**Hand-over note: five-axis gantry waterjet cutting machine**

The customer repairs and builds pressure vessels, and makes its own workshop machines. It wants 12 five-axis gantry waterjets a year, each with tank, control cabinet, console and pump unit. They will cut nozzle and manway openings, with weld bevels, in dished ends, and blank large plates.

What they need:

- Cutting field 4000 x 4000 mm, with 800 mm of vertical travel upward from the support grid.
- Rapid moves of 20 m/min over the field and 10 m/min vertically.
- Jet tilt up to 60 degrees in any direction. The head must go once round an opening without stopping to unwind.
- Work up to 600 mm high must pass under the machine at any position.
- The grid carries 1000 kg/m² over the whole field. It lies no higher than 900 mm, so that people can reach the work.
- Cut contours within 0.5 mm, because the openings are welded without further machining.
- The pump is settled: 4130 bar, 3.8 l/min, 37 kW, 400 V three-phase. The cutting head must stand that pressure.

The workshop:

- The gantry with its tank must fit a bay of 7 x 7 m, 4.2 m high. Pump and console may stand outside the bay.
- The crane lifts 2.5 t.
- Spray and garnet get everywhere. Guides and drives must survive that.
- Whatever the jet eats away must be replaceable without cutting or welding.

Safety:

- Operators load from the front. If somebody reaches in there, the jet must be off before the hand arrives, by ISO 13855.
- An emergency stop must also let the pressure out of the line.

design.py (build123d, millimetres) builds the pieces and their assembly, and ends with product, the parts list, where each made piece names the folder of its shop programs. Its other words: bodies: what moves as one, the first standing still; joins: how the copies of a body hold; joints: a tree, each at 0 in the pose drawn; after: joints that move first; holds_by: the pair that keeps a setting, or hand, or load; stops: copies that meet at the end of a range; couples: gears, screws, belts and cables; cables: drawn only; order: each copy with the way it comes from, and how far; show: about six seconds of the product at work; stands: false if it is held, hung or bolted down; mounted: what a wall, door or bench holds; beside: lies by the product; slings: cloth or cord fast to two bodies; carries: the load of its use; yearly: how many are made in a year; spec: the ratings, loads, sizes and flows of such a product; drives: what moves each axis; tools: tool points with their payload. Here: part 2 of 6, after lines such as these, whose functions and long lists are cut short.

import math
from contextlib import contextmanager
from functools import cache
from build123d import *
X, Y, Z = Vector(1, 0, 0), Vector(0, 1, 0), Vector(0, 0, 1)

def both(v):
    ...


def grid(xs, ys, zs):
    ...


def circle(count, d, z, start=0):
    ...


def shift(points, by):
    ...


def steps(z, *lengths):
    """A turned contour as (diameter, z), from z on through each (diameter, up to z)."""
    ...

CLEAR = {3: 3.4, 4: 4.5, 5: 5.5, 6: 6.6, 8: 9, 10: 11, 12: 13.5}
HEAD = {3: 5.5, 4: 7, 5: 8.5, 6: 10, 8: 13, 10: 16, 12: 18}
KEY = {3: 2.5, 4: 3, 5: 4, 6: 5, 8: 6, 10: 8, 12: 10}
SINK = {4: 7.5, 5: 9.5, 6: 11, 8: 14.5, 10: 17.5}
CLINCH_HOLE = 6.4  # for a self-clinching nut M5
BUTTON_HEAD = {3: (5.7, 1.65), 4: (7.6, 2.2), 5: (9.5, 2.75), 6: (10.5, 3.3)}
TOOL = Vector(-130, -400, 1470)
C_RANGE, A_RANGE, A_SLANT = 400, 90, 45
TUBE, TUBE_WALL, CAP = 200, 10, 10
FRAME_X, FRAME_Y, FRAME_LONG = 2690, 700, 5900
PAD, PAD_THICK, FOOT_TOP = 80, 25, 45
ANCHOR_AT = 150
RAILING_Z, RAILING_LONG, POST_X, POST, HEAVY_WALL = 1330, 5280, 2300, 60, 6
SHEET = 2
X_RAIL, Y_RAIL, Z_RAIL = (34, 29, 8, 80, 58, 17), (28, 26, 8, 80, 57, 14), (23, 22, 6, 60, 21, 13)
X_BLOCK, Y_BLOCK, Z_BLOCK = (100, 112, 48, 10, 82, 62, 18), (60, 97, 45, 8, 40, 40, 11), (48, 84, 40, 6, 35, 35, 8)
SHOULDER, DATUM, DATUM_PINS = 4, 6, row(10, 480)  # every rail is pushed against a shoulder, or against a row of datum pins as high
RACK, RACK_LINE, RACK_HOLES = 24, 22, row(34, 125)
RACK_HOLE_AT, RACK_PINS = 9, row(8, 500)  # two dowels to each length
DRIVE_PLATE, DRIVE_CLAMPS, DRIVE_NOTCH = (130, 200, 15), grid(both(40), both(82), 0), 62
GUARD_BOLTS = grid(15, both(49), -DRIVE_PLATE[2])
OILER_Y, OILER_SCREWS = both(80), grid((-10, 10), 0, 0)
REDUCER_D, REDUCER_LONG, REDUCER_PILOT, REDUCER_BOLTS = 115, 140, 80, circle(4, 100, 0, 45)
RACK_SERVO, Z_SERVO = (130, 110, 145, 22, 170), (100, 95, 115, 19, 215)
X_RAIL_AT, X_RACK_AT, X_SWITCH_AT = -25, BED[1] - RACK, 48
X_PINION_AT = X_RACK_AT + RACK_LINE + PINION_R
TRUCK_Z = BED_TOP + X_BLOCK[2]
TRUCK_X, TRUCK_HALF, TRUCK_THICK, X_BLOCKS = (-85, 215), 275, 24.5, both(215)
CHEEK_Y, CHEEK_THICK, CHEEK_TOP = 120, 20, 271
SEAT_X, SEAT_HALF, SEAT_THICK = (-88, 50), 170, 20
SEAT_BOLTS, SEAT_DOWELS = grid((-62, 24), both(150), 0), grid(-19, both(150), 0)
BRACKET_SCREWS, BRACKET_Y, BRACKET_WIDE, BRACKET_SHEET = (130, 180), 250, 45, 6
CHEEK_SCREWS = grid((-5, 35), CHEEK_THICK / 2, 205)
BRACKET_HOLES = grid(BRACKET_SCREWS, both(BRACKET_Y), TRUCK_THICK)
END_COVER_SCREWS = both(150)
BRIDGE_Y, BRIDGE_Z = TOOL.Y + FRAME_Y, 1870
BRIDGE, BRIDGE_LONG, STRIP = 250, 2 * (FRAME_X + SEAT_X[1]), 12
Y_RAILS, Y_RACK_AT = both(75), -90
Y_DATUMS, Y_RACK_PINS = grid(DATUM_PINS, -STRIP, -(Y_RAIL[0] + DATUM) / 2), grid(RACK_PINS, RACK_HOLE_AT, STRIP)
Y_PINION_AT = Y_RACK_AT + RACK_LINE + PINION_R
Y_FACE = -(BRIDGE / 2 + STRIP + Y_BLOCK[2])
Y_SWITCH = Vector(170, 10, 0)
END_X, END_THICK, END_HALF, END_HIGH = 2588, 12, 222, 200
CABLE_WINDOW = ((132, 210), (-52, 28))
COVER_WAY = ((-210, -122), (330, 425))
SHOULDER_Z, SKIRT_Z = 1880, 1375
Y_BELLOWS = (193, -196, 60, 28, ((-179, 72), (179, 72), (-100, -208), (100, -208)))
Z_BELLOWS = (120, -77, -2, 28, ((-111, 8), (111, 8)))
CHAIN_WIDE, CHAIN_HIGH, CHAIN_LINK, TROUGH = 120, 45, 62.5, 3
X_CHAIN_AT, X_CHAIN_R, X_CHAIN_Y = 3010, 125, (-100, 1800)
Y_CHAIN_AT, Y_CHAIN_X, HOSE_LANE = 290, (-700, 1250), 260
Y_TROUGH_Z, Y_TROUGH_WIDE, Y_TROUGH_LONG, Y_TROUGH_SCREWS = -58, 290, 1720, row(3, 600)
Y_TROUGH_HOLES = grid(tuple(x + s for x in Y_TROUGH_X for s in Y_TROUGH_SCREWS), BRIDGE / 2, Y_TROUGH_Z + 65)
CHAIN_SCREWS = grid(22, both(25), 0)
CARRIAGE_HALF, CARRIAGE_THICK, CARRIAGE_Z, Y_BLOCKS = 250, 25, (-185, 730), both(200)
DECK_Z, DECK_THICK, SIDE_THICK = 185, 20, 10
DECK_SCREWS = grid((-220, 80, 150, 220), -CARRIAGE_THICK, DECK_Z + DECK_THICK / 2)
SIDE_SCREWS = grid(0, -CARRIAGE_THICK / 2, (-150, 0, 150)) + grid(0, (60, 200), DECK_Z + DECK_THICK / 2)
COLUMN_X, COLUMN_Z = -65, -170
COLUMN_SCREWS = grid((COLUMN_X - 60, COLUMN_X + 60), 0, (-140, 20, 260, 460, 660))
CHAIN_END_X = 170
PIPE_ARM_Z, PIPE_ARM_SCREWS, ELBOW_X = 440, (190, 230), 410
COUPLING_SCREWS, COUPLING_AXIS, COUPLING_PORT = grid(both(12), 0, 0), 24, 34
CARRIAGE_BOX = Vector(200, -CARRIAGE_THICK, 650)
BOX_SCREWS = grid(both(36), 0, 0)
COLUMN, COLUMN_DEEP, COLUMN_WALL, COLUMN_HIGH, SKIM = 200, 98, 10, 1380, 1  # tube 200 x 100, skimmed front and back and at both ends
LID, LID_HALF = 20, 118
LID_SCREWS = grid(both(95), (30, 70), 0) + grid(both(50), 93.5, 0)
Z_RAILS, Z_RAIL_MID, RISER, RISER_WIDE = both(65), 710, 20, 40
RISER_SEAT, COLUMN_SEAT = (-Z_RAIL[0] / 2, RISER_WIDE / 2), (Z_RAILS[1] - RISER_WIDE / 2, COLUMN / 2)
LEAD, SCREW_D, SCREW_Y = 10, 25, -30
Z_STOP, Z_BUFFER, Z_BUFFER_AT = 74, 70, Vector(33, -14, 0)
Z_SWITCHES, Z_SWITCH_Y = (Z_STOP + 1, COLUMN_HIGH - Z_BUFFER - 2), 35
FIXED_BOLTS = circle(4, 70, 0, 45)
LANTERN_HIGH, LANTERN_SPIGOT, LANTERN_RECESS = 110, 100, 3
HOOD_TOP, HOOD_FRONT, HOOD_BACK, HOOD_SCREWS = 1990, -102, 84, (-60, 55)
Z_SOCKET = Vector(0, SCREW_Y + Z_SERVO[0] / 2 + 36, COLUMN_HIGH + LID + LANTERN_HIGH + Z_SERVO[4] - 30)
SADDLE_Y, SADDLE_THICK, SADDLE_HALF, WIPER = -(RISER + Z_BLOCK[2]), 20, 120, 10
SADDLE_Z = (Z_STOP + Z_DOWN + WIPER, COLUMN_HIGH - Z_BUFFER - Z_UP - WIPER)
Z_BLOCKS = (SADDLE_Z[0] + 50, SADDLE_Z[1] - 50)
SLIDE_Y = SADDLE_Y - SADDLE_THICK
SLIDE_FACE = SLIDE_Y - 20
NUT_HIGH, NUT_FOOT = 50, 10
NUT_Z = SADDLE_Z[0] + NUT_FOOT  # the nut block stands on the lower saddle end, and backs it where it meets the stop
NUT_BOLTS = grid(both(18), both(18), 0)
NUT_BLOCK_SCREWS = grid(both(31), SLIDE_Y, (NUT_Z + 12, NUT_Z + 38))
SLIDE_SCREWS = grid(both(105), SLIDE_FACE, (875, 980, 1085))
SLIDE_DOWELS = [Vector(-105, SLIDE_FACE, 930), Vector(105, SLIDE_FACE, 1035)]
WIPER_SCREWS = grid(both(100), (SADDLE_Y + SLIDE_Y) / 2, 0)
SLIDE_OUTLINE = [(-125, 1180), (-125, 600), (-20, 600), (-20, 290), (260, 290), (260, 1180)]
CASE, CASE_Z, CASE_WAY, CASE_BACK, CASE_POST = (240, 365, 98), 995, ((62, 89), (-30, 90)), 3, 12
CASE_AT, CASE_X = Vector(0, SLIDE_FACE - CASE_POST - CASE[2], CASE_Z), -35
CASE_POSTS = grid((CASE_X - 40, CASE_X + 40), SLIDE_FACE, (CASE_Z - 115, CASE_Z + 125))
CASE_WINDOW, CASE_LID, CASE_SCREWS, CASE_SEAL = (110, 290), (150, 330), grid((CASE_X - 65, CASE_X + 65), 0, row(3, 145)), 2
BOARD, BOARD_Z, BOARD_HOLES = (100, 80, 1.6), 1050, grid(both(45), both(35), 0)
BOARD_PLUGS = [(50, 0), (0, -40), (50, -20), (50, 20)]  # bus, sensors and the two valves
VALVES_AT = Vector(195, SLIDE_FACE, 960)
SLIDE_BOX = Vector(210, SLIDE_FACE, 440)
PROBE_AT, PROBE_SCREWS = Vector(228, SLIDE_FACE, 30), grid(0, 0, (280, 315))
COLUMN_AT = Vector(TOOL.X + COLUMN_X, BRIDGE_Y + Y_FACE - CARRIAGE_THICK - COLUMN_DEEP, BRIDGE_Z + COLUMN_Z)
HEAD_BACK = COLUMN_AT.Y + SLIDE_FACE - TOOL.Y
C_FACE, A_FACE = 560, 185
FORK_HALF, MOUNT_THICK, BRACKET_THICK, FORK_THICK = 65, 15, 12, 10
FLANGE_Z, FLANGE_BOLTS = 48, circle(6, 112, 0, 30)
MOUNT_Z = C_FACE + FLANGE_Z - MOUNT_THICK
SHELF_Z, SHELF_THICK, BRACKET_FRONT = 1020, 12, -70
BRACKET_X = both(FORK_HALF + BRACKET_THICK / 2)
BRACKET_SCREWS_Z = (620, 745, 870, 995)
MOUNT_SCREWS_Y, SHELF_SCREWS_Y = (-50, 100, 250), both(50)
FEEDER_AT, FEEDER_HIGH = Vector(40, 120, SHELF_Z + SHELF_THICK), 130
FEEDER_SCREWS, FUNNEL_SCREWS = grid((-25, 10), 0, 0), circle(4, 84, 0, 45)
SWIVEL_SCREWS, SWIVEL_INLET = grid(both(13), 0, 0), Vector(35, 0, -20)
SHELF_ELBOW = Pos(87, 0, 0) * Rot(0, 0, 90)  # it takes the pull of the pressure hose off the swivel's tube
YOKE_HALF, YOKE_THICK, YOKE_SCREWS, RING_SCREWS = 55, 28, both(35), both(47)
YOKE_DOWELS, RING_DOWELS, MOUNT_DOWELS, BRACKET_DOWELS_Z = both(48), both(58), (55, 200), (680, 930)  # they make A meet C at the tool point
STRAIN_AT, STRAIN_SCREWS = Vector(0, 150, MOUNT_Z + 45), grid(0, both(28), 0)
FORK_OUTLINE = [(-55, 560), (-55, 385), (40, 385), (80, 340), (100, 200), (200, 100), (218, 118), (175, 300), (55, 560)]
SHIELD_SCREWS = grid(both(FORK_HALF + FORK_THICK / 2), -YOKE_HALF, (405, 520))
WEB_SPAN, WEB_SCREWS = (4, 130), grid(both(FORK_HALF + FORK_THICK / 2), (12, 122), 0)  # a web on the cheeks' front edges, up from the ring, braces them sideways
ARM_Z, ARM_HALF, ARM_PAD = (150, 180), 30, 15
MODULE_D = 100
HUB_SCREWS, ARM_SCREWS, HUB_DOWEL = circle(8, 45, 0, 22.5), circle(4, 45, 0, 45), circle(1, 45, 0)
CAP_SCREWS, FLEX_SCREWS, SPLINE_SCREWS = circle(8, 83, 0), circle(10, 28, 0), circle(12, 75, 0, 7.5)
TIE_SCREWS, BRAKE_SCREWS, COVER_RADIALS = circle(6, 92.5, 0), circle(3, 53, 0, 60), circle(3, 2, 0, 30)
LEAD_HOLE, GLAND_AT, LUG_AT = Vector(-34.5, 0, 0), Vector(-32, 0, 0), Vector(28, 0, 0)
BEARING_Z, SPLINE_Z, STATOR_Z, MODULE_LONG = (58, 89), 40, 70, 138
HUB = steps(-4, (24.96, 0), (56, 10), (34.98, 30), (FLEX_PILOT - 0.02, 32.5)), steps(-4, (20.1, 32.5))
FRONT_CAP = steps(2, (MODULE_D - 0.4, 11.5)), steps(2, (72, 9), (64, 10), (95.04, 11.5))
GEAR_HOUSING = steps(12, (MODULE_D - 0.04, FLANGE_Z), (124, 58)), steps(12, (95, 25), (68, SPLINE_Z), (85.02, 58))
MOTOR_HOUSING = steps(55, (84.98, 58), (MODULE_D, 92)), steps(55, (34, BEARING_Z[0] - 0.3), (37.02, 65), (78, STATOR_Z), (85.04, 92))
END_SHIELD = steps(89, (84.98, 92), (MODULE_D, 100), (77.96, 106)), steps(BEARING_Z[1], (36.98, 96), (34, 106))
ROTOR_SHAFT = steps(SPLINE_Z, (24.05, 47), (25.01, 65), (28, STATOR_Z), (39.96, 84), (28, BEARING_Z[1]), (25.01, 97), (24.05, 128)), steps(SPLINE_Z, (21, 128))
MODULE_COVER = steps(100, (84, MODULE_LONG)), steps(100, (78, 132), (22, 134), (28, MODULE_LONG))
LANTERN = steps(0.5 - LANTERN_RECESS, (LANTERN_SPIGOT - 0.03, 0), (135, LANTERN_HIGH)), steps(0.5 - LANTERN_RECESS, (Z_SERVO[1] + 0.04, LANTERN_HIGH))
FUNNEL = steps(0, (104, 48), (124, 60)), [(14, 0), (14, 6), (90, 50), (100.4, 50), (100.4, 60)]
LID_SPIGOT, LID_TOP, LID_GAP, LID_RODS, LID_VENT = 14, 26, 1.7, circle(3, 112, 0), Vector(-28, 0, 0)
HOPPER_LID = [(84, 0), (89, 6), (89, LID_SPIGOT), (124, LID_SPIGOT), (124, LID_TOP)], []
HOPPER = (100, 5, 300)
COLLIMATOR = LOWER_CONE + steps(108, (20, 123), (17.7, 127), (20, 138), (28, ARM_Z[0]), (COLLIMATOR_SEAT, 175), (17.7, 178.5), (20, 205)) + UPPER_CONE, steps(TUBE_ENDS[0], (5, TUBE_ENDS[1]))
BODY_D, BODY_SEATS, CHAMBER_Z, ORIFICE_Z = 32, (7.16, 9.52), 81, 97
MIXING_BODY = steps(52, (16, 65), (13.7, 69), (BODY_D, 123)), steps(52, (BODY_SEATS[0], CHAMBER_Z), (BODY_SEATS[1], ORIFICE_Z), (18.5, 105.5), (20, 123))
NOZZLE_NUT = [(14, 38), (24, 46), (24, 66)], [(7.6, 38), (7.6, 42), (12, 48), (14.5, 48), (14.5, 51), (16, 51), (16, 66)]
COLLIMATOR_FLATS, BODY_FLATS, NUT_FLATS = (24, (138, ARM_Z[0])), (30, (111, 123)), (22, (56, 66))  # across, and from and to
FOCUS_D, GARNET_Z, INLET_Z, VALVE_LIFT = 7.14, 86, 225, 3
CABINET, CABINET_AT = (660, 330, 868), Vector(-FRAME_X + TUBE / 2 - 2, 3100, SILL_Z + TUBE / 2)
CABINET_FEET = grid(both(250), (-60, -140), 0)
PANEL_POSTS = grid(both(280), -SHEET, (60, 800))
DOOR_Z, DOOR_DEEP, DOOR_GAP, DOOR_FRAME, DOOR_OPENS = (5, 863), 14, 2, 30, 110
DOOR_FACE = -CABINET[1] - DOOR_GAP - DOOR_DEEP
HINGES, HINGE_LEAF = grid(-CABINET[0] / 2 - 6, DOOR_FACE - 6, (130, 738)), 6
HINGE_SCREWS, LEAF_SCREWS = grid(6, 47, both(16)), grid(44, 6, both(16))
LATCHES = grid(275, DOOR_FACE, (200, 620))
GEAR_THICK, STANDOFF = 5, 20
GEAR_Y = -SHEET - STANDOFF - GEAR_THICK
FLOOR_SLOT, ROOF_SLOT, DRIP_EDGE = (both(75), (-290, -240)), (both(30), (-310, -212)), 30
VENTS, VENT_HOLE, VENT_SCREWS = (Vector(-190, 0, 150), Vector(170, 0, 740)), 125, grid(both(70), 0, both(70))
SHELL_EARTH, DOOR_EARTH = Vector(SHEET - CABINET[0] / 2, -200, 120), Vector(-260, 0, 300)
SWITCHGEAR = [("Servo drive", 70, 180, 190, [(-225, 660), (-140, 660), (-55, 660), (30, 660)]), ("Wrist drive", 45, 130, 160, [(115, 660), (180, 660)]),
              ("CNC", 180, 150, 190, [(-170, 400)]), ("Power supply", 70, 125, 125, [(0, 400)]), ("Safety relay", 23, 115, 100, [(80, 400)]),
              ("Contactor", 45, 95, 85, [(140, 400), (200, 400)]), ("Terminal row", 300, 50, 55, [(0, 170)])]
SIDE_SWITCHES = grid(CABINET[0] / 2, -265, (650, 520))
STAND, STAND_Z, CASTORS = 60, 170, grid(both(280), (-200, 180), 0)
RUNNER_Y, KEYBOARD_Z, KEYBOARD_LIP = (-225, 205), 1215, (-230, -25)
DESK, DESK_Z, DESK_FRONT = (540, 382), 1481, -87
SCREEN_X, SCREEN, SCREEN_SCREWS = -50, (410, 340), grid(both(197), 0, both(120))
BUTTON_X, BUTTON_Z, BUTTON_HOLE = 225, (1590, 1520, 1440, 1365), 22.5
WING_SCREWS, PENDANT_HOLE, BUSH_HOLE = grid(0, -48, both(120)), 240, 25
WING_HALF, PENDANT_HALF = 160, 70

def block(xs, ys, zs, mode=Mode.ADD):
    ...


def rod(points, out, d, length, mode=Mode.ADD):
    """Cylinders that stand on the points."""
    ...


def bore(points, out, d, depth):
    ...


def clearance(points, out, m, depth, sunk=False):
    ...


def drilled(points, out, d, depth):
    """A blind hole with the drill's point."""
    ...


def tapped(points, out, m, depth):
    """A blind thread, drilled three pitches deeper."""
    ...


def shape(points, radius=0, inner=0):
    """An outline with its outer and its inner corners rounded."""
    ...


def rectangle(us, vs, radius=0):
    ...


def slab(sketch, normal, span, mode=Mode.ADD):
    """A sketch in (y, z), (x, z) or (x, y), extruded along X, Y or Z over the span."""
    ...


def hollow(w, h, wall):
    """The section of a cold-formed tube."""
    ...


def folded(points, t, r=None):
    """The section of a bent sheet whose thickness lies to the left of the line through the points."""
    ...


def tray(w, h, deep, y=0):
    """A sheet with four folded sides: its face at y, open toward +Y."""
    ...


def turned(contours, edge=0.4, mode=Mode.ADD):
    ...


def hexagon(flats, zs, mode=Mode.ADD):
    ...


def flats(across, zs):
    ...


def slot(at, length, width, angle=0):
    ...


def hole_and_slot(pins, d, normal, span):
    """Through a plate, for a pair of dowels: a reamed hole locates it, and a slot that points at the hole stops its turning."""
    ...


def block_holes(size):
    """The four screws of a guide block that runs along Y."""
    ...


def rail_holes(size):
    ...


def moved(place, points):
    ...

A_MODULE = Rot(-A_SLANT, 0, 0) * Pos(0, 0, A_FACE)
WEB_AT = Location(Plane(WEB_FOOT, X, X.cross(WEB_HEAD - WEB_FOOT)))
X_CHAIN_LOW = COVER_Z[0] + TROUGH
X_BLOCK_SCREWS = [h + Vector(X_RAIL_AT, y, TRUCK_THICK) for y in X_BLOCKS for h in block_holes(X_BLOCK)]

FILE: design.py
def drive_seat(place, thick, reach):
    """The notch that a reducer slides into, and the slots of its four screws."""
    for sketch in [slot((reach / 2, 0), reach + 2 * DRIVE_NOTCH, 2 * DRIVE_NOTCH)] + [slot((c.X, c.Y), 17, CLEAR[10]) for c in DRIVE_CLAMPS]:
        extrude(place * sketch, amount=thick, mode=Mode.SUBTRACT)


def make_truck_plate():
    # Plate 25; its underside is ground for the blocks when the cheeks are welded on
    with BuildPart() as p:
        slab(rectangle(TRUCK_X, both(TRUCK_HALF)), Z, (0, TRUCK_THICK))
        drive_seat(Pos(X_PINION_AT, 0, 0), TRUCK_THICK, 100)
        clearance(X_BLOCK_SCREWS, Z, 10, TRUCK_THICK, sunk=True)
        bore(Vector(X_SWITCH_AT, 0, TRUCK_THICK), Z, 12, TRUCK_THICK)
        bore(BRACKET_HOLES, Z, 8, TRUCK_THICK)
        tapped(grid(TRUCK_X[1], both(190), TRUCK_THICK / 2), X, 5, 12)
    return p.part


def make_truck_cheek():
    with BuildPart() as p:
        outline = [(78, TRUCK_THICK), (200, TRUCK_THICK), (200, 120), (SEAT_X[1] - 8, CHEEK_TOP), (SEAT_X[0] + 8, CHEEK_TOP), (SEAT_X[0] + 8, 250), (78, 80, 20)]
        slab(shape(outline), Y, both(CHEEK_THICK / 2))
        bore(CHEEK_SCREWS, Y, 6, CHEEK_THICK)
    return p.part


def make_truck_seat():
    with BuildPart() as p:
        block(SEAT_X, both(SEAT_HALF), (-SEAT_THICK, 0))
        bore(SEAT_BOLTS, Z, 12, SEAT_THICK)
        bore(SEAT_DOWELS, Z, 10, SEAT_THICK)
    return p.part


def make_bridge_pad():
    with BuildPart() as p:
        block(SEAT_X, both(SEAT_HALF), (0, SEAT_THICK))
        clearance(shift(SEAT_BOLTS, Z * SEAT_THICK), Z, 12, SEAT_THICK)
        bore(SEAT_DOWELS, -Z, 10, SEAT_THICK)
    return p.part


def make_drive_plate():
    with BuildPart() as p:
        w, long, thick = DRIVE_PLATE
        slab(rectangle(both(w / 2), both(long / 2), 8), Z, (-thick, 0))
        bore(Vector(), Z, REDUCER_PILOT + 0.04, thick)
        clearance(shift(REDUCER_BOLTS, -Z * thick), -Z, 8, thick, sunk=True)
        bore(DRIVE_CLAMPS, Z, 10, thick)
        bore(GUARD_BOLTS, -Z, 6, thick)
        bore([s + Y * y for y in OILER_Y for s in OILER_SCREWS], Z, 5, thick)
    return p.part


def make_pinion_guard():
    # It passes the rack at 4, so that no finger gets into the mesh
    with BuildPart() as p:
        top, high = -DRIVE_PLATE[2], 48
        slab(rectangle((-26, 48), both(60), 6), Z, (top - high, top))
        slab(slot((-37, 0), 148, 74), Z, (top - high + 4, top), Mode.SUBTRACT)
        block((-26, -18), both(60), (top - 12, top), Mode.SUBTRACT)  # for the rack cover
        bore(GUARD_BOLTS, Z, 10.4, high)  # for the steel sleeves that take the screws' force
        bore(shift(GUARD_BOLTS, -Z * high), -Z, 14, high - 10)
        bore(Z * (top - high), -Z, 6, 4)  # drain
    return p.part


X_CHAIN_TOP = X_CHAIN_LOW + 2 * X_CHAIN_R - TRUCK_Z


def make_chain_bracket():
    with BuildPart() as p:
        reach, t = X_CHAIN_AT - FRAME_X, BRACKET_SHEET
        slab(folded([(110, TRUCK_THICK), (235, TRUCK_THICK), (235, X_CHAIN_TOP - t), (reach + CHAIN_WIDE / 2, X_CHAIN_TOP - t)], t), Y, both(BRACKET_WIDE / 2))
        clearance(grid(BRACKET_SCREWS, 0, TRUCK_THICK), -Z, 8, t)
        bore([Vector(reach + s.Y, 0, X_CHAIN_TOP) for s in CHAIN_SCREWS], Z, 6, t)
    return p.part


def make_bridge_beam():
    with BuildPart() as p:
        slab(hollow(BRIDGE, BRIDGE, TUBE_WALL), X, both(BRIDGE_LONG / 2))
        bore(Y_TROUGH_HOLES, Y, 6, TUBE_WALL)
    return p.part


def make_rail_strip():
    with BuildPart() as p:
        block(both(2290), (-STRIP, 0), both(25))
        bore(grid(rail_holes(Y_RAIL), -STRIP, 0), -Y, Y_RAIL[2], STRIP)
        bore(Y_DATUMS, -Y, DATUM, STRIP)
    return p.part


def make_rack_strip():
    with BuildPart() as p:
        block(both(2150), (RACK_LINE - 31, RACK_LINE - 1), (0, STRIP))
        bore(grid(RACK_HOLES, RACK_HOLE_AT, STRIP), Z, 6, STRIP)
        bore(Y_RACK_PINS, Z, DATUM, STRIP)
    return p.part


def make_y_stop():
    with BuildPart() as p:
        block((0, 20), (-38, 0), both(20))
        bore(-Y * 21, -X, 8, 20)
    return p.part


def y_ears(x):
    return [Vector(x, y, z) for z, y in Y_BELLOWS[4]]


def make_bellows_plate():
    with BuildPart() as p:
        slab(rectangle(both(END_HALF), (-195, END_HIGH)), X, both(END_THICK / 2))
        slab(rectangle(both(BRIDGE / 2), both(BRIDGE / 2), 2 * TUBE_WALL), X, both(END_THICK), Mode.SUBTRACT)
        slab(rectangle((CABLE_WINDOW[0][0] + 8, CABLE_WINDOW[0][1]), CABLE_WINDOW[1], 8), X, both(END_THICK), Mode.SUBTRACT)
        bore(y_ears(END_THICK / 2), X, 5, END_THICK)
        tapped(grid(0, END_COVER_SCREWS, END_HIGH), Z, 5, 12)
    return p.part


END_LINE = [(END_X - FRAME_X, BRIDGE_Z + END_HIGH - TRUCK_Z), (30, BRIDGE_Z + END_HIGH - TRUCK_Z), (TRUCK_X[1], SHOULDER_Z - TRUCK_Z), (TRUCK_X[1], SKIRT_Z - TRUCK_Z)]


def make_end_cover():
    with BuildPart() as p:
        slab(folded(END_LINE, SHEET, 6), Y, both(END_HALF))
        clearance(grid(END_LINE[0][0] + END_THICK / 2, END_COVER_SCREWS, END_LINE[0][1]), -Z, 5, SHEET)
        clearance(grid(TRUCK_X[1], both(190), TRUCK_THICK / 2), -X, 5, SHEET)
    return p.part


def make_cable_cover():
    with BuildPart() as p:
        add(make_end_cover())
        slab(rectangle(*COVER_WAY, 10), X, (TRUCK_X[1], TRUCK_X[1] + SHEET), Mode.SUBTRACT)
    return p.part


def make_cover_cheek():
    with BuildPart() as p:
        inner, low = END_LINE[0][0] + END_THICK, TRUCK_THICK + 2
        slab(shape([(inner, END_LINE[0][1]), (*END_LINE[1], 6), (*END_LINE[2], 6), (TRUCK_X[1], low), (72, low), (72, 75), (inner, 245)]), Y, both(SHEET / 2))
    return p.part


def make_y_trough():
    with BuildPart() as p:
        slab(folded([(0, 80), (0, -TROUGH), (Y_TROUGH_WIDE, -TROUGH), (Y_TROUGH_WIDE, 48)], TROUGH), X, both(Y_TROUGH_LONG / 2 - 0.5))
        clearance(grid(Y_TROUGH_SCREWS, 0, 65), -Y, 6, TROUGH)
        clearance(shift(CHAIN_SCREWS, Vector(Y_CHAIN_X[0], Y_CHAIN_AT - BRIDGE / 2, 0)), Z, 6, TROUGH)
        clearance(shift(COUPLING_SCREWS, Y * HOSE_LANE), Z, 5, TROUGH)
    return p.part


# ---------------------------------------------------------------- carriage and column

Y_BLOCK_SCREWS = [Vector(x + h.Y, -CARRIAGE_THICK, z + h.X) for x in Y_BLOCKS for z in Y_RAILS for h in block_holes(Y_BLOCK)]
Y_DRIVE = Pos(0, Y_PINION_AT - Y_FACE, DECK_Z) * Rot(0, 0, 90)
DECK_TOP = DECK_Z + DECK_THICK
Y_CHAIN_SCREWS = shift(CHAIN_SCREWS, Vector(CHAIN_END_X, Y_CHAIN_AT - Y_FACE, DECK_TOP))


def make_carriage_plate():
    with BuildPart() as p:
        (low, high), left = CARRIAGE_Z, COLUMN_X - COLUMN / 2
        slab(shape([(-CARRIAGE_HALF, low), (CARRIAGE_HALF, low), (CARRIAGE_HALF, high), (left, high), (left, 290), (-CARRIAGE_HALF, 290)], 2, 12), Y, (-CARRIAGE_THICK, 0))
        clearance(Y_BLOCK_SCREWS + DECK_SCREWS, -Y, 8, CARRIAGE_THICK)
        clearance(COLUMN_SCREWS, Y, 8, CARRIAGE_THICK)
        bore(grid(PIPE_ARM_SCREWS, 0, PIPE_ARM_Z), Y, 6, CARRIAGE_THICK)
        bore(shift(BOX_SCREWS, CARRIAGE_BOX), -Y, 5, CARRIAGE_THICK)
        slab(rectangle((90, 230), (490, 550), 15), Y, (-CARRIAGE_THICK, 0), Mode.SUBTRACT)  # cable way
        for s in both(1):
            tapped(shift(SIDE_SCREWS[:3], X * s * CARRIAGE_HALF), X * s, 6, 15)
    return p.part


def make_carriage_deck():
    with BuildPart() as p:
        arm = Y_CHAIN_AT - Y_FACE + CHAIN_WIDE / 2
        slab(shape([(-CARRIAGE_HALF, 0), (CARRIAGE_HALF, 0), (CARRIAGE_HALF, arm), (140, arm), (140, 245), (-CARRIAGE_HALF, 245)], 0, 15), Z, (DECK_Z, DECK_TOP))
        drive_seat(Y_DRIVE, DECK_THICK, 120)
        bore(Y_SWITCH + Vector(0, -Y_FACE, DECK_TOP), Z, 12, DECK_THICK)
        bore(Y_CHAIN_SCREWS, Z, 6, DECK_THICK)
        tapped(shift(DECK_SCREWS, Y * CARRIAGE_THICK), -Y, 8, 18)
        for s in both(1):
            tapped(shift(SIDE_SCREWS[3:], X * s * CARRIAGE_HALF), X * s, 6, 15)
    return p.part


def make_carriage_side():
    with BuildPart() as p:
        back, tongue = 270, 52
        half = [(back, DECK_TOP), (back, 166), (14, 166), (14, 42), (tongue, 42)]
        slab(shape([(-40, DECK_TOP), *half, (tongue, -42), (14, -42), (14, -132), (back, -132), (back, -195), (-40, -195)], 3, 8), X, both(SIDE_THICK / 2))
        clearance(shift(SIDE_SCREWS, X * SIDE_THICK / 2), X, 6, SIDE_THICK, sunk=True)
        bore(shift(y_ears(SIDE_THICK / 2), -Y * Y_FACE), X, 5, SIDE_THICK)
    return p.part


def make_left_carriage_side():
    with BuildPart() as p:
        add(mirror(make_carriage_side(), Plane.YZ, mode=Mode.PRIVATE))
    return p.part


def make_pipe_arm():
    with BuildPart() as p:
        block((PIPE_ARM_SCREWS[0] - 15, ELBOW_X + 25), (0, 10), both(15))
        clearance(grid(PIPE_ARM_SCREWS, 0, 0), -Y, 6, 10)
        clearance(shift(COUPLING_SCREWS, X * ELBOW_X), -Y, 5, 10)
    return p.part


def z_rail_screws(x, y):
    return grid(x, y, tuple(Z_RAIL_MID + z for z in rail_holes(Z_RAIL)))


def make_column():
    with BuildPart() as p:
        block(both(COLUMN / 2), (0, COLUMN_DEEP), (0, COLUMN_HIGH))
        block(both(COLUMN_SEAT[0]), (-SKIM, 0), (0, COLUMN_HIGH))  # the risers lie against this land
        block(both(COLUMN / 2 - COLUMN_WALL), (COLUMN_WALL - SKIM, COLUMN_DEEP + SKIM - COLUMN_WALL), (0, COLUMN_HIGH), Mode.SUBTRACT)
        bore(z_rail_screws(Z_RAILS, 0), -Y, Z_RAIL[2], COLUMN_WALL)
        bore(shift(COLUMN_SCREWS, Vector(-COLUMN_X, COLUMN_DEEP, -COLUMN_Z)), Y, 8, COLUMN_WALL)
        bore(grid(COLUMN / 2, Z_SWITCH_Y, tuple(z + s for z in Z_SWITCHES for s in both(10))), X, 4, COLUMN_WALL)
        tapped(LID_SCREWS, -Z, 5, 14)
        tapped(shift(LID_SCREWS, Z * COLUMN_HIGH), Z, 5, 14)
    return p.part


def make_rail_riser():
    with BuildPart() as p:
        along = both(Z_RAIL[3] * Z_RAIL[4] / 2)
        block(both(RISER_WIDE / 2), (-RISER - SHOULDER, 0), along)
        block(RISER_SEAT, (-RISER - SHOULDER, -RISER), along, Mode.SUBTRACT)
        clearance(grid(0, 0, rail_holes(Z_RAIL)), Y, 6, RISER)
    return p.part


def z_ears(z):
    return [Vector(x, y, z) for x, y in Z_BELLOWS[4]]


def column_lid(front):
    slab(rectangle(both(LID_HALF), (front, COLUMN_DEEP), 5), Z, (0, LID))
    bore(z_ears(LID) + [Z_BUFFER_AT + Z * LID], Z, 5, LID)


def make_column_foot():
    with BuildPart() as p:
        column_lid(SLIDE_Y + 2)
        clearance(LID_SCREWS, -Z, 5, LID)
        bore(Vector(0, SCREW_Y, LID), Z, 42.02, 15)  # the bearing floats in it
        bore(Vector(0, SCREW_Y, LID), Z, 36, LID)
    return p.part


Z_MOTOR_BOLTS = circle(4, Z_SERVO[2], 0, 45)


def make_column_head():
    with BuildPart() as p:
        column_lid(HOOD_FRONT + SHEET + 1)
        clearance(LID_SCREWS, -Z, 5, LID)
        top = Vector(0, SCREW_Y, LID)
        bore(top, Z, 57.04, LID)
        bore(top, Z, LANTERN_SPIGOT, LANTERN_RECESS)  # centres the lantern, and so the motor, on the bearing
        bore(shift(FIXED_BOLTS, top), Z, 6, LID)
        bore(shift(Z_MOTOR_BOLTS, top), Z, 8, LID)
        for s in both(1):
            tapped(grid(s * LID_HALF, HOOD_SCREWS, LID / 2), X * s, 5, 10)
    return p.part


def make_lantern():
    with BuildPart() as p:
        turned(LANTERN)
        bore(Z_MOTOR_BOLTS, -Z, 10.5, LANTERN_HIGH)
        bore(Vector(0, -70, 72), -Y, 22, 30)  # for the key of the coupling
    return p.part


def make_hood():
    with BuildPart() as p:
        half, high = LID_HALF + SHEET, HOOD_TOP - COLUMN_HIGH - SHEET
        slab(folded([(-half, HOOD_BACK), (-half, HOOD_FRONT), (half, HOOD_FRONT), (half, HOOD_BACK)], SHEET), Z, (0, high))
        clearance(grid(half, HOOD_SCREWS, LID / 2), X, 5, 2 * half)
    return p.part


def make_hood_back():
    with BuildPart() as p:
        high = HOOD_TOP - COLUMN_HIGH
        slab(folded([(HOOD_BACK + 2 * SHEET, LID + 2), (HOOD_BACK + 2 * SHEET, high), (HOOD_FRONT, high)], SHEET), X, both(LID_HALF + SHEET))
        bore(Vector(0, HOOD_BACK + 2 * SHEET, Z_SOCKET.Z - COLUMN_HIGH), Y, 36, SHEET)  # for the motor's plug
    return p.part


def make_hood_rib():
    with BuildPart() as p:
        block(both(7), (HOOD_FRONT - SHEET, HOOD_FRONT), (0, HOOD_TOP - COLUMN_HIGH - SHEET))
    return p.part


# ---------------------------------------------------------------- slide

Z_BLOCK_SCREWS = [Vector(x + h.X, SLIDE_Y, z + h.Y) for x in Z_RAILS for z in Z_BLOCKS for h in block_holes(Z_BLOCK)]
HEAD_IN_COLUMN = TOOL - COLUMN_AT
BOARD_AT = Pos(CASE_X, SLIDE_FACE - CASE_POST - CASE_BACK, BOARD_Z) * Rot(90, 0, 0)
CASE_LEADS = [(d, CASE[2] - CASE_BACK - 15, BOARD_Z - CASE_Z + (y if x else -70)) for d, (x, y) in zip((6, 6, 3, 3), BOARD_PLUGS)]


def make_saddle():
    with BuildPart() as p:
        block(both(SADDLE_HALF), (SLIDE_Y, SADDLE_Y), SADDLE_Z)
        clearance(Z_BLOCK_SCREWS, -Y, 6, SADDLE_THICK, sunk=True)
        clearance(NUT_BLOCK_SCREWS, -Y, 8, SADDLE_THICK, sunk=True)
        bore(shift(SLIDE_SCREWS, Y * (SLIDE_Y - SLIDE_FACE)), -Y, 8, SADDLE_THICK)
        bore(shift(SLIDE_DOWELS, Y * (SLIDE_Y - SLIDE_FACE)), -Y, 10, SADDLE_THICK)
        for z, out in zip(SADDLE_Z, (-Z, Z)):
            tapped(shift(WIPER_SCREWS, Z * z), out, 5, 14)
    return p.part


def make_nut_block():
    with BuildPart() as p:
        block(both(40), (SADDLE_Y, -4), (-NUT_FOOT, NUT_HIGH))
        bore(Vector(0, SCREW_Y, NUT_HIGH), Z, 40.04, NUT_HIGH + NUT_FOOT)
        tapped(shift(NUT_BOLTS, Vector(0, SCREW_Y, NUT_HIGH)), Z, 6, 16)
        tapped(shift(NUT_BLOCK_SCREWS, Vector(0, SADDLE_THICK, -NUT_Z)), -Y, 8, 16)
    return p.part


def make_saddle_end():
    with BuildPart() as p:
        half = [(SADDLE_HALF, SLIDE_Y), (SADDLE_HALF, 20), (102, 20), (102, -3), (88, -3), (88, -45), (42, -45), (42, -3), (15, -3), (15, -45)]
        slab(shape(half + [(-x, y) for x, y in half[::-1]], 0, 5), Z, (0, WIPER))
        clearance(shift(WIPER_SCREWS, Z * WIPER), Z, 5, WIPER, sunk=True)
        bore(z_ears(WIPER), Z, 5, WIPER)
    return p.part


def make_slide_plate():
    with BuildPart() as p:
        thick = SLIDE_Y - SLIDE_FACE
        slab(shape(SLIDE_OUTLINE, 8, 15), Y, (SLIDE_FACE, SLIDE_Y))
        clearance(SLIDE_SCREWS, -Y, 8, thick)
        hole_and_slot(SLIDE_DOWELS, 10, Y, (SLIDE_FACE, SLIDE_Y))
        clearance(shift(grid(BRACKET_X, HEAD_BACK + thick, BRACKET_SCREWS_Z), HEAD_IN_COLUMN), Y, 6, thick, sunk=True)
        for x in BRACKET_X:
            hole_and_slot(shift(grid(x, HEAD_BACK, BRACKET_DOWELS_Z), HEAD_IN_COLUMN), 6, Y, (SLIDE_FACE, SLIDE_Y))
        bore(CASE_POSTS + shift(BOX_SCREWS, VALVES_AT) + shift(BOX_SCREWS, SLIDE_BOX) + shift(PROBE_SCREWS, PROBE_AT), -Y, 5, thick)
    return p.part


def make_head_cheek():
    with BuildPart() as p:
        slab(rectangle((BRACKET_FRONT, HEAD_BACK), (MOUNT_Z, SHELF_Z)), X, both(BRACKET_THICK / 2))
        slab(rectangle((-10, 230), (MOUNT_Z + 70, SHELF_Z - 60), 40), X, both(BRACKET_THICK), Mode.SUBTRACT)
        clearance(grid(BRACKET_THICK / 2, MOUNT_SCREWS_Y, MOUNT_Z + MOUNT_THICK / 2), X, 6, BRACKET_THICK)
        hole_and_slot(grid(0, MOUNT_DOWELS, MOUNT_Z + MOUNT_THICK / 2), 6, X, both(BRACKET_THICK / 2))
        bore(shift(STRAIN_SCREWS, STRAIN_AT + X * BRACKET_THICK / 2), X, 5, BRACKET_THICK)
        tapped(grid(0, HEAD_BACK, BRACKET_SCREWS_Z), Y, 6, 14)
        drilled(grid(0, HEAD_BACK, BRACKET_DOWELS_Z), Y, 6, 12)
        tapped(grid(0, SHELF_SCREWS_Y, SHELF_Z), Z, 6, 16)
        bore(Vector(BRACKET_THICK / 2, 0, SHELF_Z + SWIVEL_INLET.Z), X, 18, BRACKET_THICK)  # way for the pressure tube
    return p.part


def module_seat(ys, screws, dowels):
    """A plate between two cheeks that takes a rotary module by its flange."""
    block(both(FORK_HALF), ys, (-MOUNT_THICK, 0))
    bore(Vector(), Z, MODULE_D, MOUNT_THICK)
    bore(FLANGE_BOLTS, Z, 5, MOUNT_THICK)
    for s in both(1):
        tapped(grid(s * FORK_HALF, screws, -MOUNT_THICK / 2), X * s, 6, 12)
        drilled(grid(s * FORK_HALF, dowels, -MOUNT_THICK / 2), X * s, 6, 12)


def make_head_mount():
    with BuildPart() as p:
        module_seat((BRACKET_FRONT, HEAD_BACK), MOUNT_SCREWS_Y, MOUNT_DOWELS)
    return p.part


def make_shelf():
    with BuildPart() as p:
        slab(rectangle(both(105), (BRACKET_FRONT, HEAD_BACK), 8), Z, (0, SHELF_THICK))
        clearance(grid(BRACKET_X, SHELF_SCREWS_Y, 0), -Z, 6, SHELF_THICK)
        clearance(SWIVEL_SCREWS + moved(SHELF_ELBOW, COUPLING_SCREWS) + shift(FEEDER_SCREWS, Vector(FEEDER_AT.X, FEEDER_AT.Y - 25, 0)), -Z, 5, SHELF_THICK)
        bore(Vector(FEEDER_AT.X, FEEDER_AT.Y, 0), -Z, 14, SHELF_THICK)
    return p.part


def make_case_post():
    with BuildPart() as p:
        rod(Vector(), Z, 12, CASE_POST)
        clearance([Vector()], -Z, 5, CASE_POST)
    return p.part


def round_case_window(size, radius):
    return rectangle([CASE_X + v for v in both(size[0] / 2)], both(size[1] / 2), radius)


def make_board_case():
    with BuildPart() as p:
        half, high, deep = CASE[0] / 2, CASE[1] / 2 - CASE_BACK, CASE[2] - CASE_BACK
        slab(folded([(-half, deep), (-half, 0), (half, 0), (half, deep)], SHEET), Z, both(high))
        for s in both(1):  # room for the bends of the back
            slab(shape([(deep, s * high), (deep - CASE_BACK, s * high), (deep, s * (high - CASE_BACK))]), X, both(half), Mode.SUBTRACT)
        slab(round_case_window(CASE_WINDOW, 8), Y, (0, SHEET), Mode.SUBTRACT)
        bore(CASE_SCREWS, -Y, CLINCH_HOLE, SHEET)
        slab(rectangle(*CASE_WAY, 10), X, (half - SHEET, half), Mode.SUBTRACT)  # cable way
    return p.part


def make_case_back():
    with BuildPart() as p:
        high, deep = CASE[1] / 2, CASE[2]
        slab(folded([(0, -high), (deep, -high), (deep, high), (0, high)], CASE_BACK), X, both(CASE[0] / 2))
        clearance(shift(CASE_POSTS, -CASE_AT - Y * CASE_POST), Y, 5, CASE_BACK)
        bore(shift(moved(BOARD_AT, BOARD_HOLES), -CASE_AT), -Y, 3, CASE_BACK)
    return p.part


def make_case_lid():
    with BuildPart() as p:
        slab(round_case_window(CASE_LID, 6), Y, (-CASE_SEAL - SHEET, -CASE_SEAL))
        clearance(shift(CASE_SCREWS, -Y * CASE_SEAL), Y, 5, SHEET)
    return p.part


def make_case_seal():
    # 3 thick, squeezed to 2
    with BuildPart() as p:
        slab(round_case_window(CASE_LID, 6), Y, (-CASE_SEAL, 3 - CASE_SEAL))
        slab(round_case_window(CASE_WINDOW, 8), Y, (-CASE_SEAL, 3 - CASE_SEAL), Mode.SUBTRACT)
        clearance(shift(CASE_SCREWS, -Y * CASE_SEAL), -Y, 5, 3)
    return p.part


def make_io_board():
    with BuildPart() as p:
        slab(rectangle(both(BOARD[0] / 2), both(BOARD[1] / 2)), Z, (0, BOARD[2]))
        bore(BOARD_HOLES, -Z, 3.2, BOARD[2])
    return p.part


def make_funnel():
    with BuildPart() as p:
        turned(FUNNEL)
        tapped(FUNNEL_SCREWS, -Z, 5, 12)
        bore(shift(LID_RODS, Z * 60), Z, 5, 12)
    return p.part


def make_hopper():
    with BuildPart() as p:
        d, wall, high = HOPPER
        rod(Vector(), Z, d, high)
        bore(Z * high, Z, d - 2 * wall, high)
    return p.part


def make_hopper_lid():
    with BuildPart() as p:
        turned(HOPPER_LID)
        bore([Vector(), LID_VENT], -Z, 12, LID_TOP)  # for the hose's fitting and the vent's filter
        clearance(shift(LID_RODS, Z * LID_TOP), Z, 5, LID_TOP - LID_SPIGOT)
    return p.part


# ---------------------------------------------------------------- rotary module and head

def make_output_hub():
    with BuildPart() as p:
        turned(HUB, 0.3)
        clearance(HUB_SCREWS, -Z, 4, 10, sunk=True)
        bore(ARM_SCREWS, -Z, 5, 10)
        drilled(HUB_DOWEL, -Z, 3, 7)
        tapped(shift(FLEX_SCREWS, Z * 30), Z, 4, 8)
    return p.part


def make_front_cap():
    with BuildPart() as p:
        turned(FRONT_CAP)
        clearance(shift(CAP_SCREWS, Z * 2), -Z, 4, 8, sunk=True)
    return p.part


def make_gear_housing():
    with BuildPart() as p:
        turned(GEAR_HOUSING)
        tapped(shift(CAP_SCREWS, Z * 25), -Z, 4, 8)
        tapped(shift(SPLINE_SCREWS, Z * SPLINE_Z), Z, 3, 6)
        tapped(shift(TIE_SCREWS, Z * 58), Z, 3, 9)
        clearance(shift(FLANGE_BOLTS, Z * 58), Z, 5, 58 - FLANGE_Z)
    return p.part


def make_motor_housing():
    with BuildPart() as p:
        turned(MOTOR_HOUSING)
        clearance(shift(TIE_SCREWS, Z * 92), Z, 3, 34)
    return p.part


def make_end_shield():
    with BuildPart() as p:
        turned(END_SHIELD)
        clearance(shift(TIE_SCREWS, Z * 100), Z, 3, 8)
        tapped(shift(BRAKE_SCREWS, Z * 106), Z, 3, 6)
        bore(LEAD_HOLE + Z * 106, Z, 6.5, 17)
        for out in COVER_RADIALS:
            tapped([out * 39 + Z * 103], out, 3, 6)
    return p.part


def make_rotor_shaft():
    with BuildPart() as p:
        turned(ROTOR_SHAFT, 0.2)
    return p.part


def make_cable_tube():
    with BuildPart() as p:
        rod(-Z * 4, Z, 20, MODULE_LONG + 6)
        bore(-Z * 4, -Z, 18, MODULE_LONG + 6)
    return p.part


def make_module_cover():
    with BuildPart() as p:
        turned(MODULE_COVER)
        bore(GLAND_AT + Z * MODULE_LONG, Z, 12, 6)
        bore(LUG_AT + Z * MODULE_LONG, Z, 4, 6)
        for out in COVER_RADIALS:
            clearance([out * 42 + Z * 103], out, 3, 4)
    return p.part


SLEEVE_Z = 115


def make_hose_sleeve():
    with BuildPart() as p:
        rod(Vector(), Z, 90, 165)
        bore(Z * 165, Z, 84.2, 165)
        bore(Vector(0, -45, MODULE_LONG - SLEEVE_Z + 2.5), -Y, 4.5, 5)  # drain
    return p.part


def arm_foot(place, thick):
    """Pilot, screws and dowel for a module's hub."""
    out = (place * Pos(Z)).position - place.position
    bore(place.position, out, 25, thick)
    clearance(moved(place, ARM_SCREWS), out, 5, thick)
    bore(moved(place, HUB_DOWEL), out, 3, thick)


def make_yoke():
    with BuildPart() as p:
        block(both(FORK_HALF), both(YOKE_HALF), (-YOKE_THICK, 0))
        arm_foot(Rot(0, 0, 180), YOKE_THICK)
        for s in both(1):
            tapped(grid(s * FORK_HALF, YOKE_SCREWS, -YOKE_THICK / 2), X * s, 6, 12)
            drilled(grid(s * FORK_HALF, YOKE_DOWELS, -YOKE_THICK / 2), X * s, 6, 12)
    return p.part


def yoke_holes(x, ys):
    return grid(x, ys, C_FACE - YOKE_THICK / 2)


def ring_holes(x, ys):
    return moved(A_MODULE, grid(x, ys, FLANGE_Z - MOUNT_THICK / 2))


def fork_screws(x):
    return yoke_holes(x, YOKE_SCREWS) + ring_holes(x, RING_SCREWS)

def make_fork_cheek():
    with BuildPart() as p:
        slab(shape(FORK_OUTLINE, 3, 30), X, both(FORK_THICK / 2))
        clearance(fork_screws(FORK_THICK / 2), X, 6, FORK_THICK)
        for pins in (yoke_holes(0, YOKE_DOWELS), ring_holes(0, RING_DOWELS)):
            hole_and_slot(pins, 6, X, both(FORK_THICK / 2))
        tapped([Vector(0, s.Y, s.Z) for s in SHIELD_SCREWS[:2]], -Y, 4, 10)
        tapped(moved(WEB_AT, [Y * s.Y for s in WEB_SCREWS[:2]]), Plane(WEB_AT).z_dir, 4, 10)
    return p.part


def make_fork_ring():
    with BuildPart() as p:
        module_seat(both(FORK_HALF), RING_SCREWS, RING_DOWELS)
    return p.part


def make_fork_shield():
    with BuildPart() as p:
        slab(rectangle(both(FORK_HALF + FORK_THICK + 2), (385, C_FACE - 3), 4), Y, (-YOKE_HALF - SHEET, -YOKE_HALF))
        clearance(SHIELD_SCREWS, Y, 4, SHEET)
    return p.part


def make_fork_web():
    with BuildPart() as p:
        slab(rectangle(both(FORK_HALF + FORK_THICK + 2), WEB_SPAN, 4), Z, (0, SHEET))
        clearance(WEB_SCREWS, -Z, 4, SHEET)
    return p.part


def make_nozzle_arm():
    with BuildPart() as p:
        toe, heel = ((v.Y, v.Z) for v in moved(A_MODULE, grid(0, 32, (-ARM_PAD, 0))))
        slope = math.tan(math.radians(A_SLANT))
        upper, lower = (heel[0] - (ARM_Z[1] - heel[1]) / slope, ARM_Z[1]), (toe[0] - (ARM_Z[0] - toe[1]) / slope, ARM_Z[0], 12)
        slab(shape([(-20, ARM_Z[0]), lower, toe, heel, upper, (-20, ARM_Z[1])]), X, both(ARM_HALF))
        arm_foot(A_MODULE, ARM_PAD)
        bore(Z * ARM_Z[1], Z, 22, ARM_Z[1] - ARM_Z[0])
    return p.part


def make_collimating_tube():
    with BuildPart() as p:
        turned(COLLIMATOR)
        flats(*COLLIMATOR_FLATS)
    return p.part


def make_mixing_body():
    with BuildPart() as p:
        turned(MIXING_BODY)
        bore(Vector(-BODY_D / 2, 0, GARNET_Z), -X, 8, 13.5)
        bore(Vector(BODY_D / 2, 0, ORIFICE_Z + 6.5), X, 2, 7)  # a leak at the jewel weeps out here
        flats(*BODY_FLATS)
    return p.part


def make_nozzle_nut():
    with BuildPart() as p:
        turned(NOZZLE_NUT)
        flats(*NUT_FLATS)
    return p.part


# ---------------------------------------------------------------- cabinet and console

def make_cabinet_shell():
    with BuildPart() as p:
        half, deep, high = CABINET[0] / 2, CABINET[1], CABINET[2]
        slab(folded([(half - DOOR_FRAME, -deep), (half, -deep), (half, 0), (-half, 0), (-half, -deep), (DOOR_FRAME - half, -deep)], SHEET), Z, (3, high - 3))
        clearance(PANEL_POSTS, -Y, 6, SHEET)
        bore([at + s for at in HINGES for s in HINGE_SCREWS], -X, CLINCH_HOLE, SHEET)
        bore(SIDE_SWITCHES, X, BUTTON_HOLE, SHEET)
        clearance([SHELL_EARTH], X, 5, SHEET)
    return p.part


def cabinet_end(overhang=0):
    slab(rectangle(both(CABINET[0] / 2), (-CABINET[1] - overhang, 0), 4), Z, (0, 3))


def make_cabinet_floor():
    with BuildPart() as p:
        cabinet_end()
        clearance(CABINET_FEET, -Z, 8, 3)
        slab(rectangle(*FLOOR_SLOT, 10), Z, (0, 3), Mode.SUBTRACT)  # mains, console and pump cables
    return p.part


def make_cabinet_roof():
    with BuildPart() as p:
        cabinet_end(DRIP_EDGE)
        slab(rectangle(*ROOF_SLOT, 10), Z, (0, 3), Mode.SUBTRACT)  # cables to the chain
    return p.part


def gear_screws(x, z, high):
    return grid(x, GEAR_Y, (z - high / 2 - 9, z + high / 2 + 9))


def make_gear_plate():
    with BuildPart() as p:
        slab(rectangle(both(295), (40, 820), 5), Y, (GEAR_Y, GEAR_Y + GEAR_THICK))
        clearance(shift(PANEL_POSTS, Y * (GEAR_Y + SHEET)), -Y, 6, GEAR_THICK)
        bore([s for _, _, _, high, places in SWITCHGEAR for x, z in places for s in gear_screws(x, z, high)], -Y, 5, GEAR_THICK)
    return p.part


def make_cabinet_rail():
    # Above and below the opening: with the shell's flanges they make the frame that the door seals on
    with BuildPart() as p:
        block(both(CABINET[0] / 2 - DOOR_FRAME), (0, SHEET), (0, DOOR_FRAME))
    return p.part


DOOR_MIDDLE = Vector(0, DOOR_FACE, sum(DOOR_Z) / 2)


def make_cabinet_door():
    with BuildPart() as p:
        tray(CABINET[0], DOOR_Z[1] - DOOR_Z[0], DOOR_DEEP)
        down = -Z * DOOR_MIDDLE.Z
        clearance([at + s - DOOR_MIDDLE for at in HINGES for s in LEAF_SCREWS] + [DOOR_EARTH + down], -Y, 5, SHEET)
        bore(shift(LATCHES, -DOOR_MIDDLE), -Y, BUTTON_HOLE, SHEET)
        for at in shift(VENTS, down):
            slab(rectangle(*(tuple(c + v for v in both(VENT_HOLE / 2)) for c in (at.X, at.Z)), 3), Y, (0, SHEET), Mode.SUBTRACT)
            clearance(shift(VENT_SCREWS, at), -Y, 4, SHEET)
    return p.part


def make_stand_runner():
    # Runners and bar are solid, so that their 38 kg keep the console upright
    with BuildPart() as p:
        block(both(STAND / 2), RUNNER_Y, both(STAND / 2))
    return p.part


def make_stand_bar():
    with BuildPart() as p:
        block(both(CASTORS[-1].X - STAND / 2), both(STAND / 2), both(STAND / 2))
        bore(Z * STAND / 2, Z, BUSH_HOLE, STAND)  # cable way
    return p.part


def make_stand_post():
    with BuildPart() as p:
        slab(hollow(STAND, STAND, HEAVY_WALL), Z, (0, DESK_Z - DESK[1] / 2 + SHEET + 0.5 - STAND_Z - STAND / 2))
    return p.part


def make_castor_pad():
    with BuildPart() as p:
        block(both(20), both(25), (-12, 0))
        bore(Vector(), Z, 10, 12)
    return p.part


DESK_INSIDE = (DESK[0] - 2 * SHEET - 0.1, DESK[1] - 2 * SHEET - 1)


def make_desk_back():
    with BuildPart() as p:
        w, h = DESK_INSIDE
        tray(w, h, 98, -36)
        bore([Vector(w / 2, -s.Y, s.Z) for s in WING_SCREWS], X, CLINCH_HOLE, w)
        bore(grid((0, PENDANT_HOLE), 0, -h / 2), -Z, BUSH_HOLE, SHEET)  # cable ways
    return p.part


def make_desk_front():
    with BuildPart() as p:
        tray(*DESK, 50, DESK_FRONT)
        face = Vector(0, DESK_FRONT, 0)
        slab(rectangle((SCREEN_X - 188, SCREEN_X + 188), both(153), 3), Y, (DESK_FRONT, DESK_FRONT + SHEET), Mode.SUBTRACT)
        clearance(shift(SCREEN_SCREWS, face + X * SCREEN_X), -Y, 4, SHEET)
        bore([face + Vector(BUTTON_X, 0, z - DESK_Z) for z in BUTTON_Z], -Y, BUTTON_HOLE, SHEET)
        clearance(shift(WING_SCREWS, X * DESK[0] / 2), X, 5, DESK[0])
    return p.part


def make_desk_wing():
    with BuildPart() as p:
        slab(folded([(0, -36), (0, -66), (60, -66), (60, -54)], SHEET), Z, both(WING_HALF))
        clearance(WING_SCREWS, -X, 5, SHEET)
    return p.part


def make_keyboard_shelf():
    with BuildPart() as p:
        slab(folded([(-STAND / 2, 60), (-STAND / 2, 0), KEYBOARD_LIP, (KEYBOARD_LIP[0], 5)][::-1], SHEET), X, (-295, 305))
    return p.part


def make_shelf_gusset():
    # Under the keyboard shelf
    with BuildPart() as p:
        under = lambda y: (y, (y + STAND / 2) * KEYBOARD_LIP[1] / (KEYBOARD_LIP[0] + STAND / 2))
        slab(shape([(-STAND / 2, -60), (-STAND / 2, -5), under(-38), under(-220), (-220, -32)]), X, both(4))
    return p.part


def make_desk_stay():
    # From the post up the back of the desk
    with BuildPart() as p:
        step = -DESK_INSIDE[1] / 2 - 0.5
        slab(shape([(STAND / 2, -310), (45, -310), (60, -270, 20), (60, 60, 20), (45, 120), (36, 120), (36, step), (STAND / 2, step)]), X, both(4))
    return p.part


# ---------------------------------------------------------------- bought parts, by their outsides

@cache
def make_cap_screw(m, length):
    with BuildPart() as p:
        rod(Vector(), Z, HEAD[m], m)
        rod(Vector(), -Z, m, length)
        hexagon(KEY[m], (0.45 * m, m), Mode.SUBTRACT)
    return p.part


@cache
def make_button_screw(m, length):
    with BuildPart() as p:
        d, high = BUTTON_HEAD[m]
        turned(([(m, -length), (m, 0), (d, 0), (d, 0.15 * high), (0.9 * d, 0.4 * high), (0.6 * d, 0.85 * high), (0.42 * d, high)], []), 0.001)
    return p.part


def make_dowel(d, length):
    with BuildPart() as p:
        turned((steps(0, (d, length)), []), d / 10)
    return p.part


def make_washer(outer, inner, thick):
    with BuildPart() as p:
        rod(Vector(), Z, outer, thick)
        bore(Vector(), -Z, inner, thick)
    return p.part


def make_nut(m, flats, high):
    with BuildPart() as p:
        hexagon(flats, (0, high))
        bore(Vector(), -Z, m, high)
    return p.part


def make_clinch_nut():
    with BuildPart() as p:
        turned((steps(-0.9, (CLINCH_HOLE, 0), (8.7, 2)), steps(-0.9, (5, 2))), 0.1)
    return p.part


def make_stud(m, length):
    with BuildPart() as p:
        rod(Vector(), -Z, m, length)
    return p.part


def make_standoff(m, flats, high, male):
    with BuildPart() as p:
        hexagon(flats, (0, high))
        if male:
            rod(Vector(), -Z, m, male)
        bore(Z * high, Z, m, high - 2 if male else high)
    return p.part


def make_foot():
    with BuildPart() as p:
        turned(([(140, 0), (140, 10), (60, 16)], []))
        slab(slot((ANCHOR_AT / 2, 0), ANCHOR_AT + 40, 40), Z, (0, 10))
        bore(Z * 16, Z, 20.2, 8)
        bore(X * ANCHOR_AT, -Z, CLEAR[12], 10)
    return p.part


def make_foot_spindle():
    with BuildPart() as p:
        turned((steps(8, (20, 17), (24, 110)), []))
        hexagon(30, (17, 27))
        hexagon(36, (FOOT_TOP - 12, FOOT_TOP))
    return p.part


def make_buffer(d, length, m):
    with BuildPart() as p:
        turned((steps(-12, (m, 0), (d, length)), []), 1)
    return p.part


def make_z_stop():
    with BuildPart() as p:
        hexagon(17, (0, Z_STOP))
        rod(Vector(), -Z, 5, 12)
        bore(Z * Z_STOP, Z, 5, 12)
    return p.part


def rail_section(size, play=0):
    w, high = size[0] / 2 + play, size[1] + play
    half = [(w, 0), (w, 0.3 * size[1] + play), (w - 3, 0.4 * size[1] + play), (w - 3, 0.6 * size[1] - play), (w, 0.7 * size[1] - play), (w, high)]
    return shape(half + [(-x, z) for x, z in half[::-1]])


def rail(size):
    with BuildPart() as p:
        slab(rail_section(size), Y, both(size[3] * size[4] / 2))
        holes = grid(0, rail_holes(size), size[1])
        clearance(holes, Z, size[2], size[1])
        bore(holes, Z, HEAD[size[2]] + 1, size[1] - size[5])
    return p.part


def guide_block(size, on):
    with BuildPart() as p:
        w, long, high, m, _, _, deep = size
        body = min(w / 2, on[0] + 1)
        block(both(body), both(long / 2), (6, high - 1))
        block(both(w / 2), both(long / 2 - 14), (high - deep, high))
        slab(rail_section(on, 0.05), Y, both(long), Mode.SUBTRACT)
        bore(shift(block_holes(size), Z * high), Z, m, deep)
    return p.part


def make_x_rail():
    return rail(X_RAIL)


def make_y_rail():
    return rail(Y_RAIL)


def make_z_rail():
    return rail(Z_RAIL)


def make_x_block():
    return guide_block(X_BLOCK, X_RAIL)


def make_y_block():
    return guide_block(Y_BLOCK, Y_RAIL)


def make_z_block():
    return guide_block(Z_BLOCK, Z_RAIL)


def make_rack():
    # Rack and pinion are drawn to their pitch lines
    with BuildPart() as p:
        block((0, RACK_LINE - 0.2), both(2125), (0, RACK))
        clearance(grid(RACK_HOLE_AT, RACK_HOLES, RACK), Z, 6, RACK)
        bore(grid(RACK_HOLE_AT, RACK_HOLES, RACK), Z, SINK[6], 7)
        bore(grid(RACK_HOLE_AT, RACK_PINS, RACK), Z, DATUM, RACK)
    return p.part
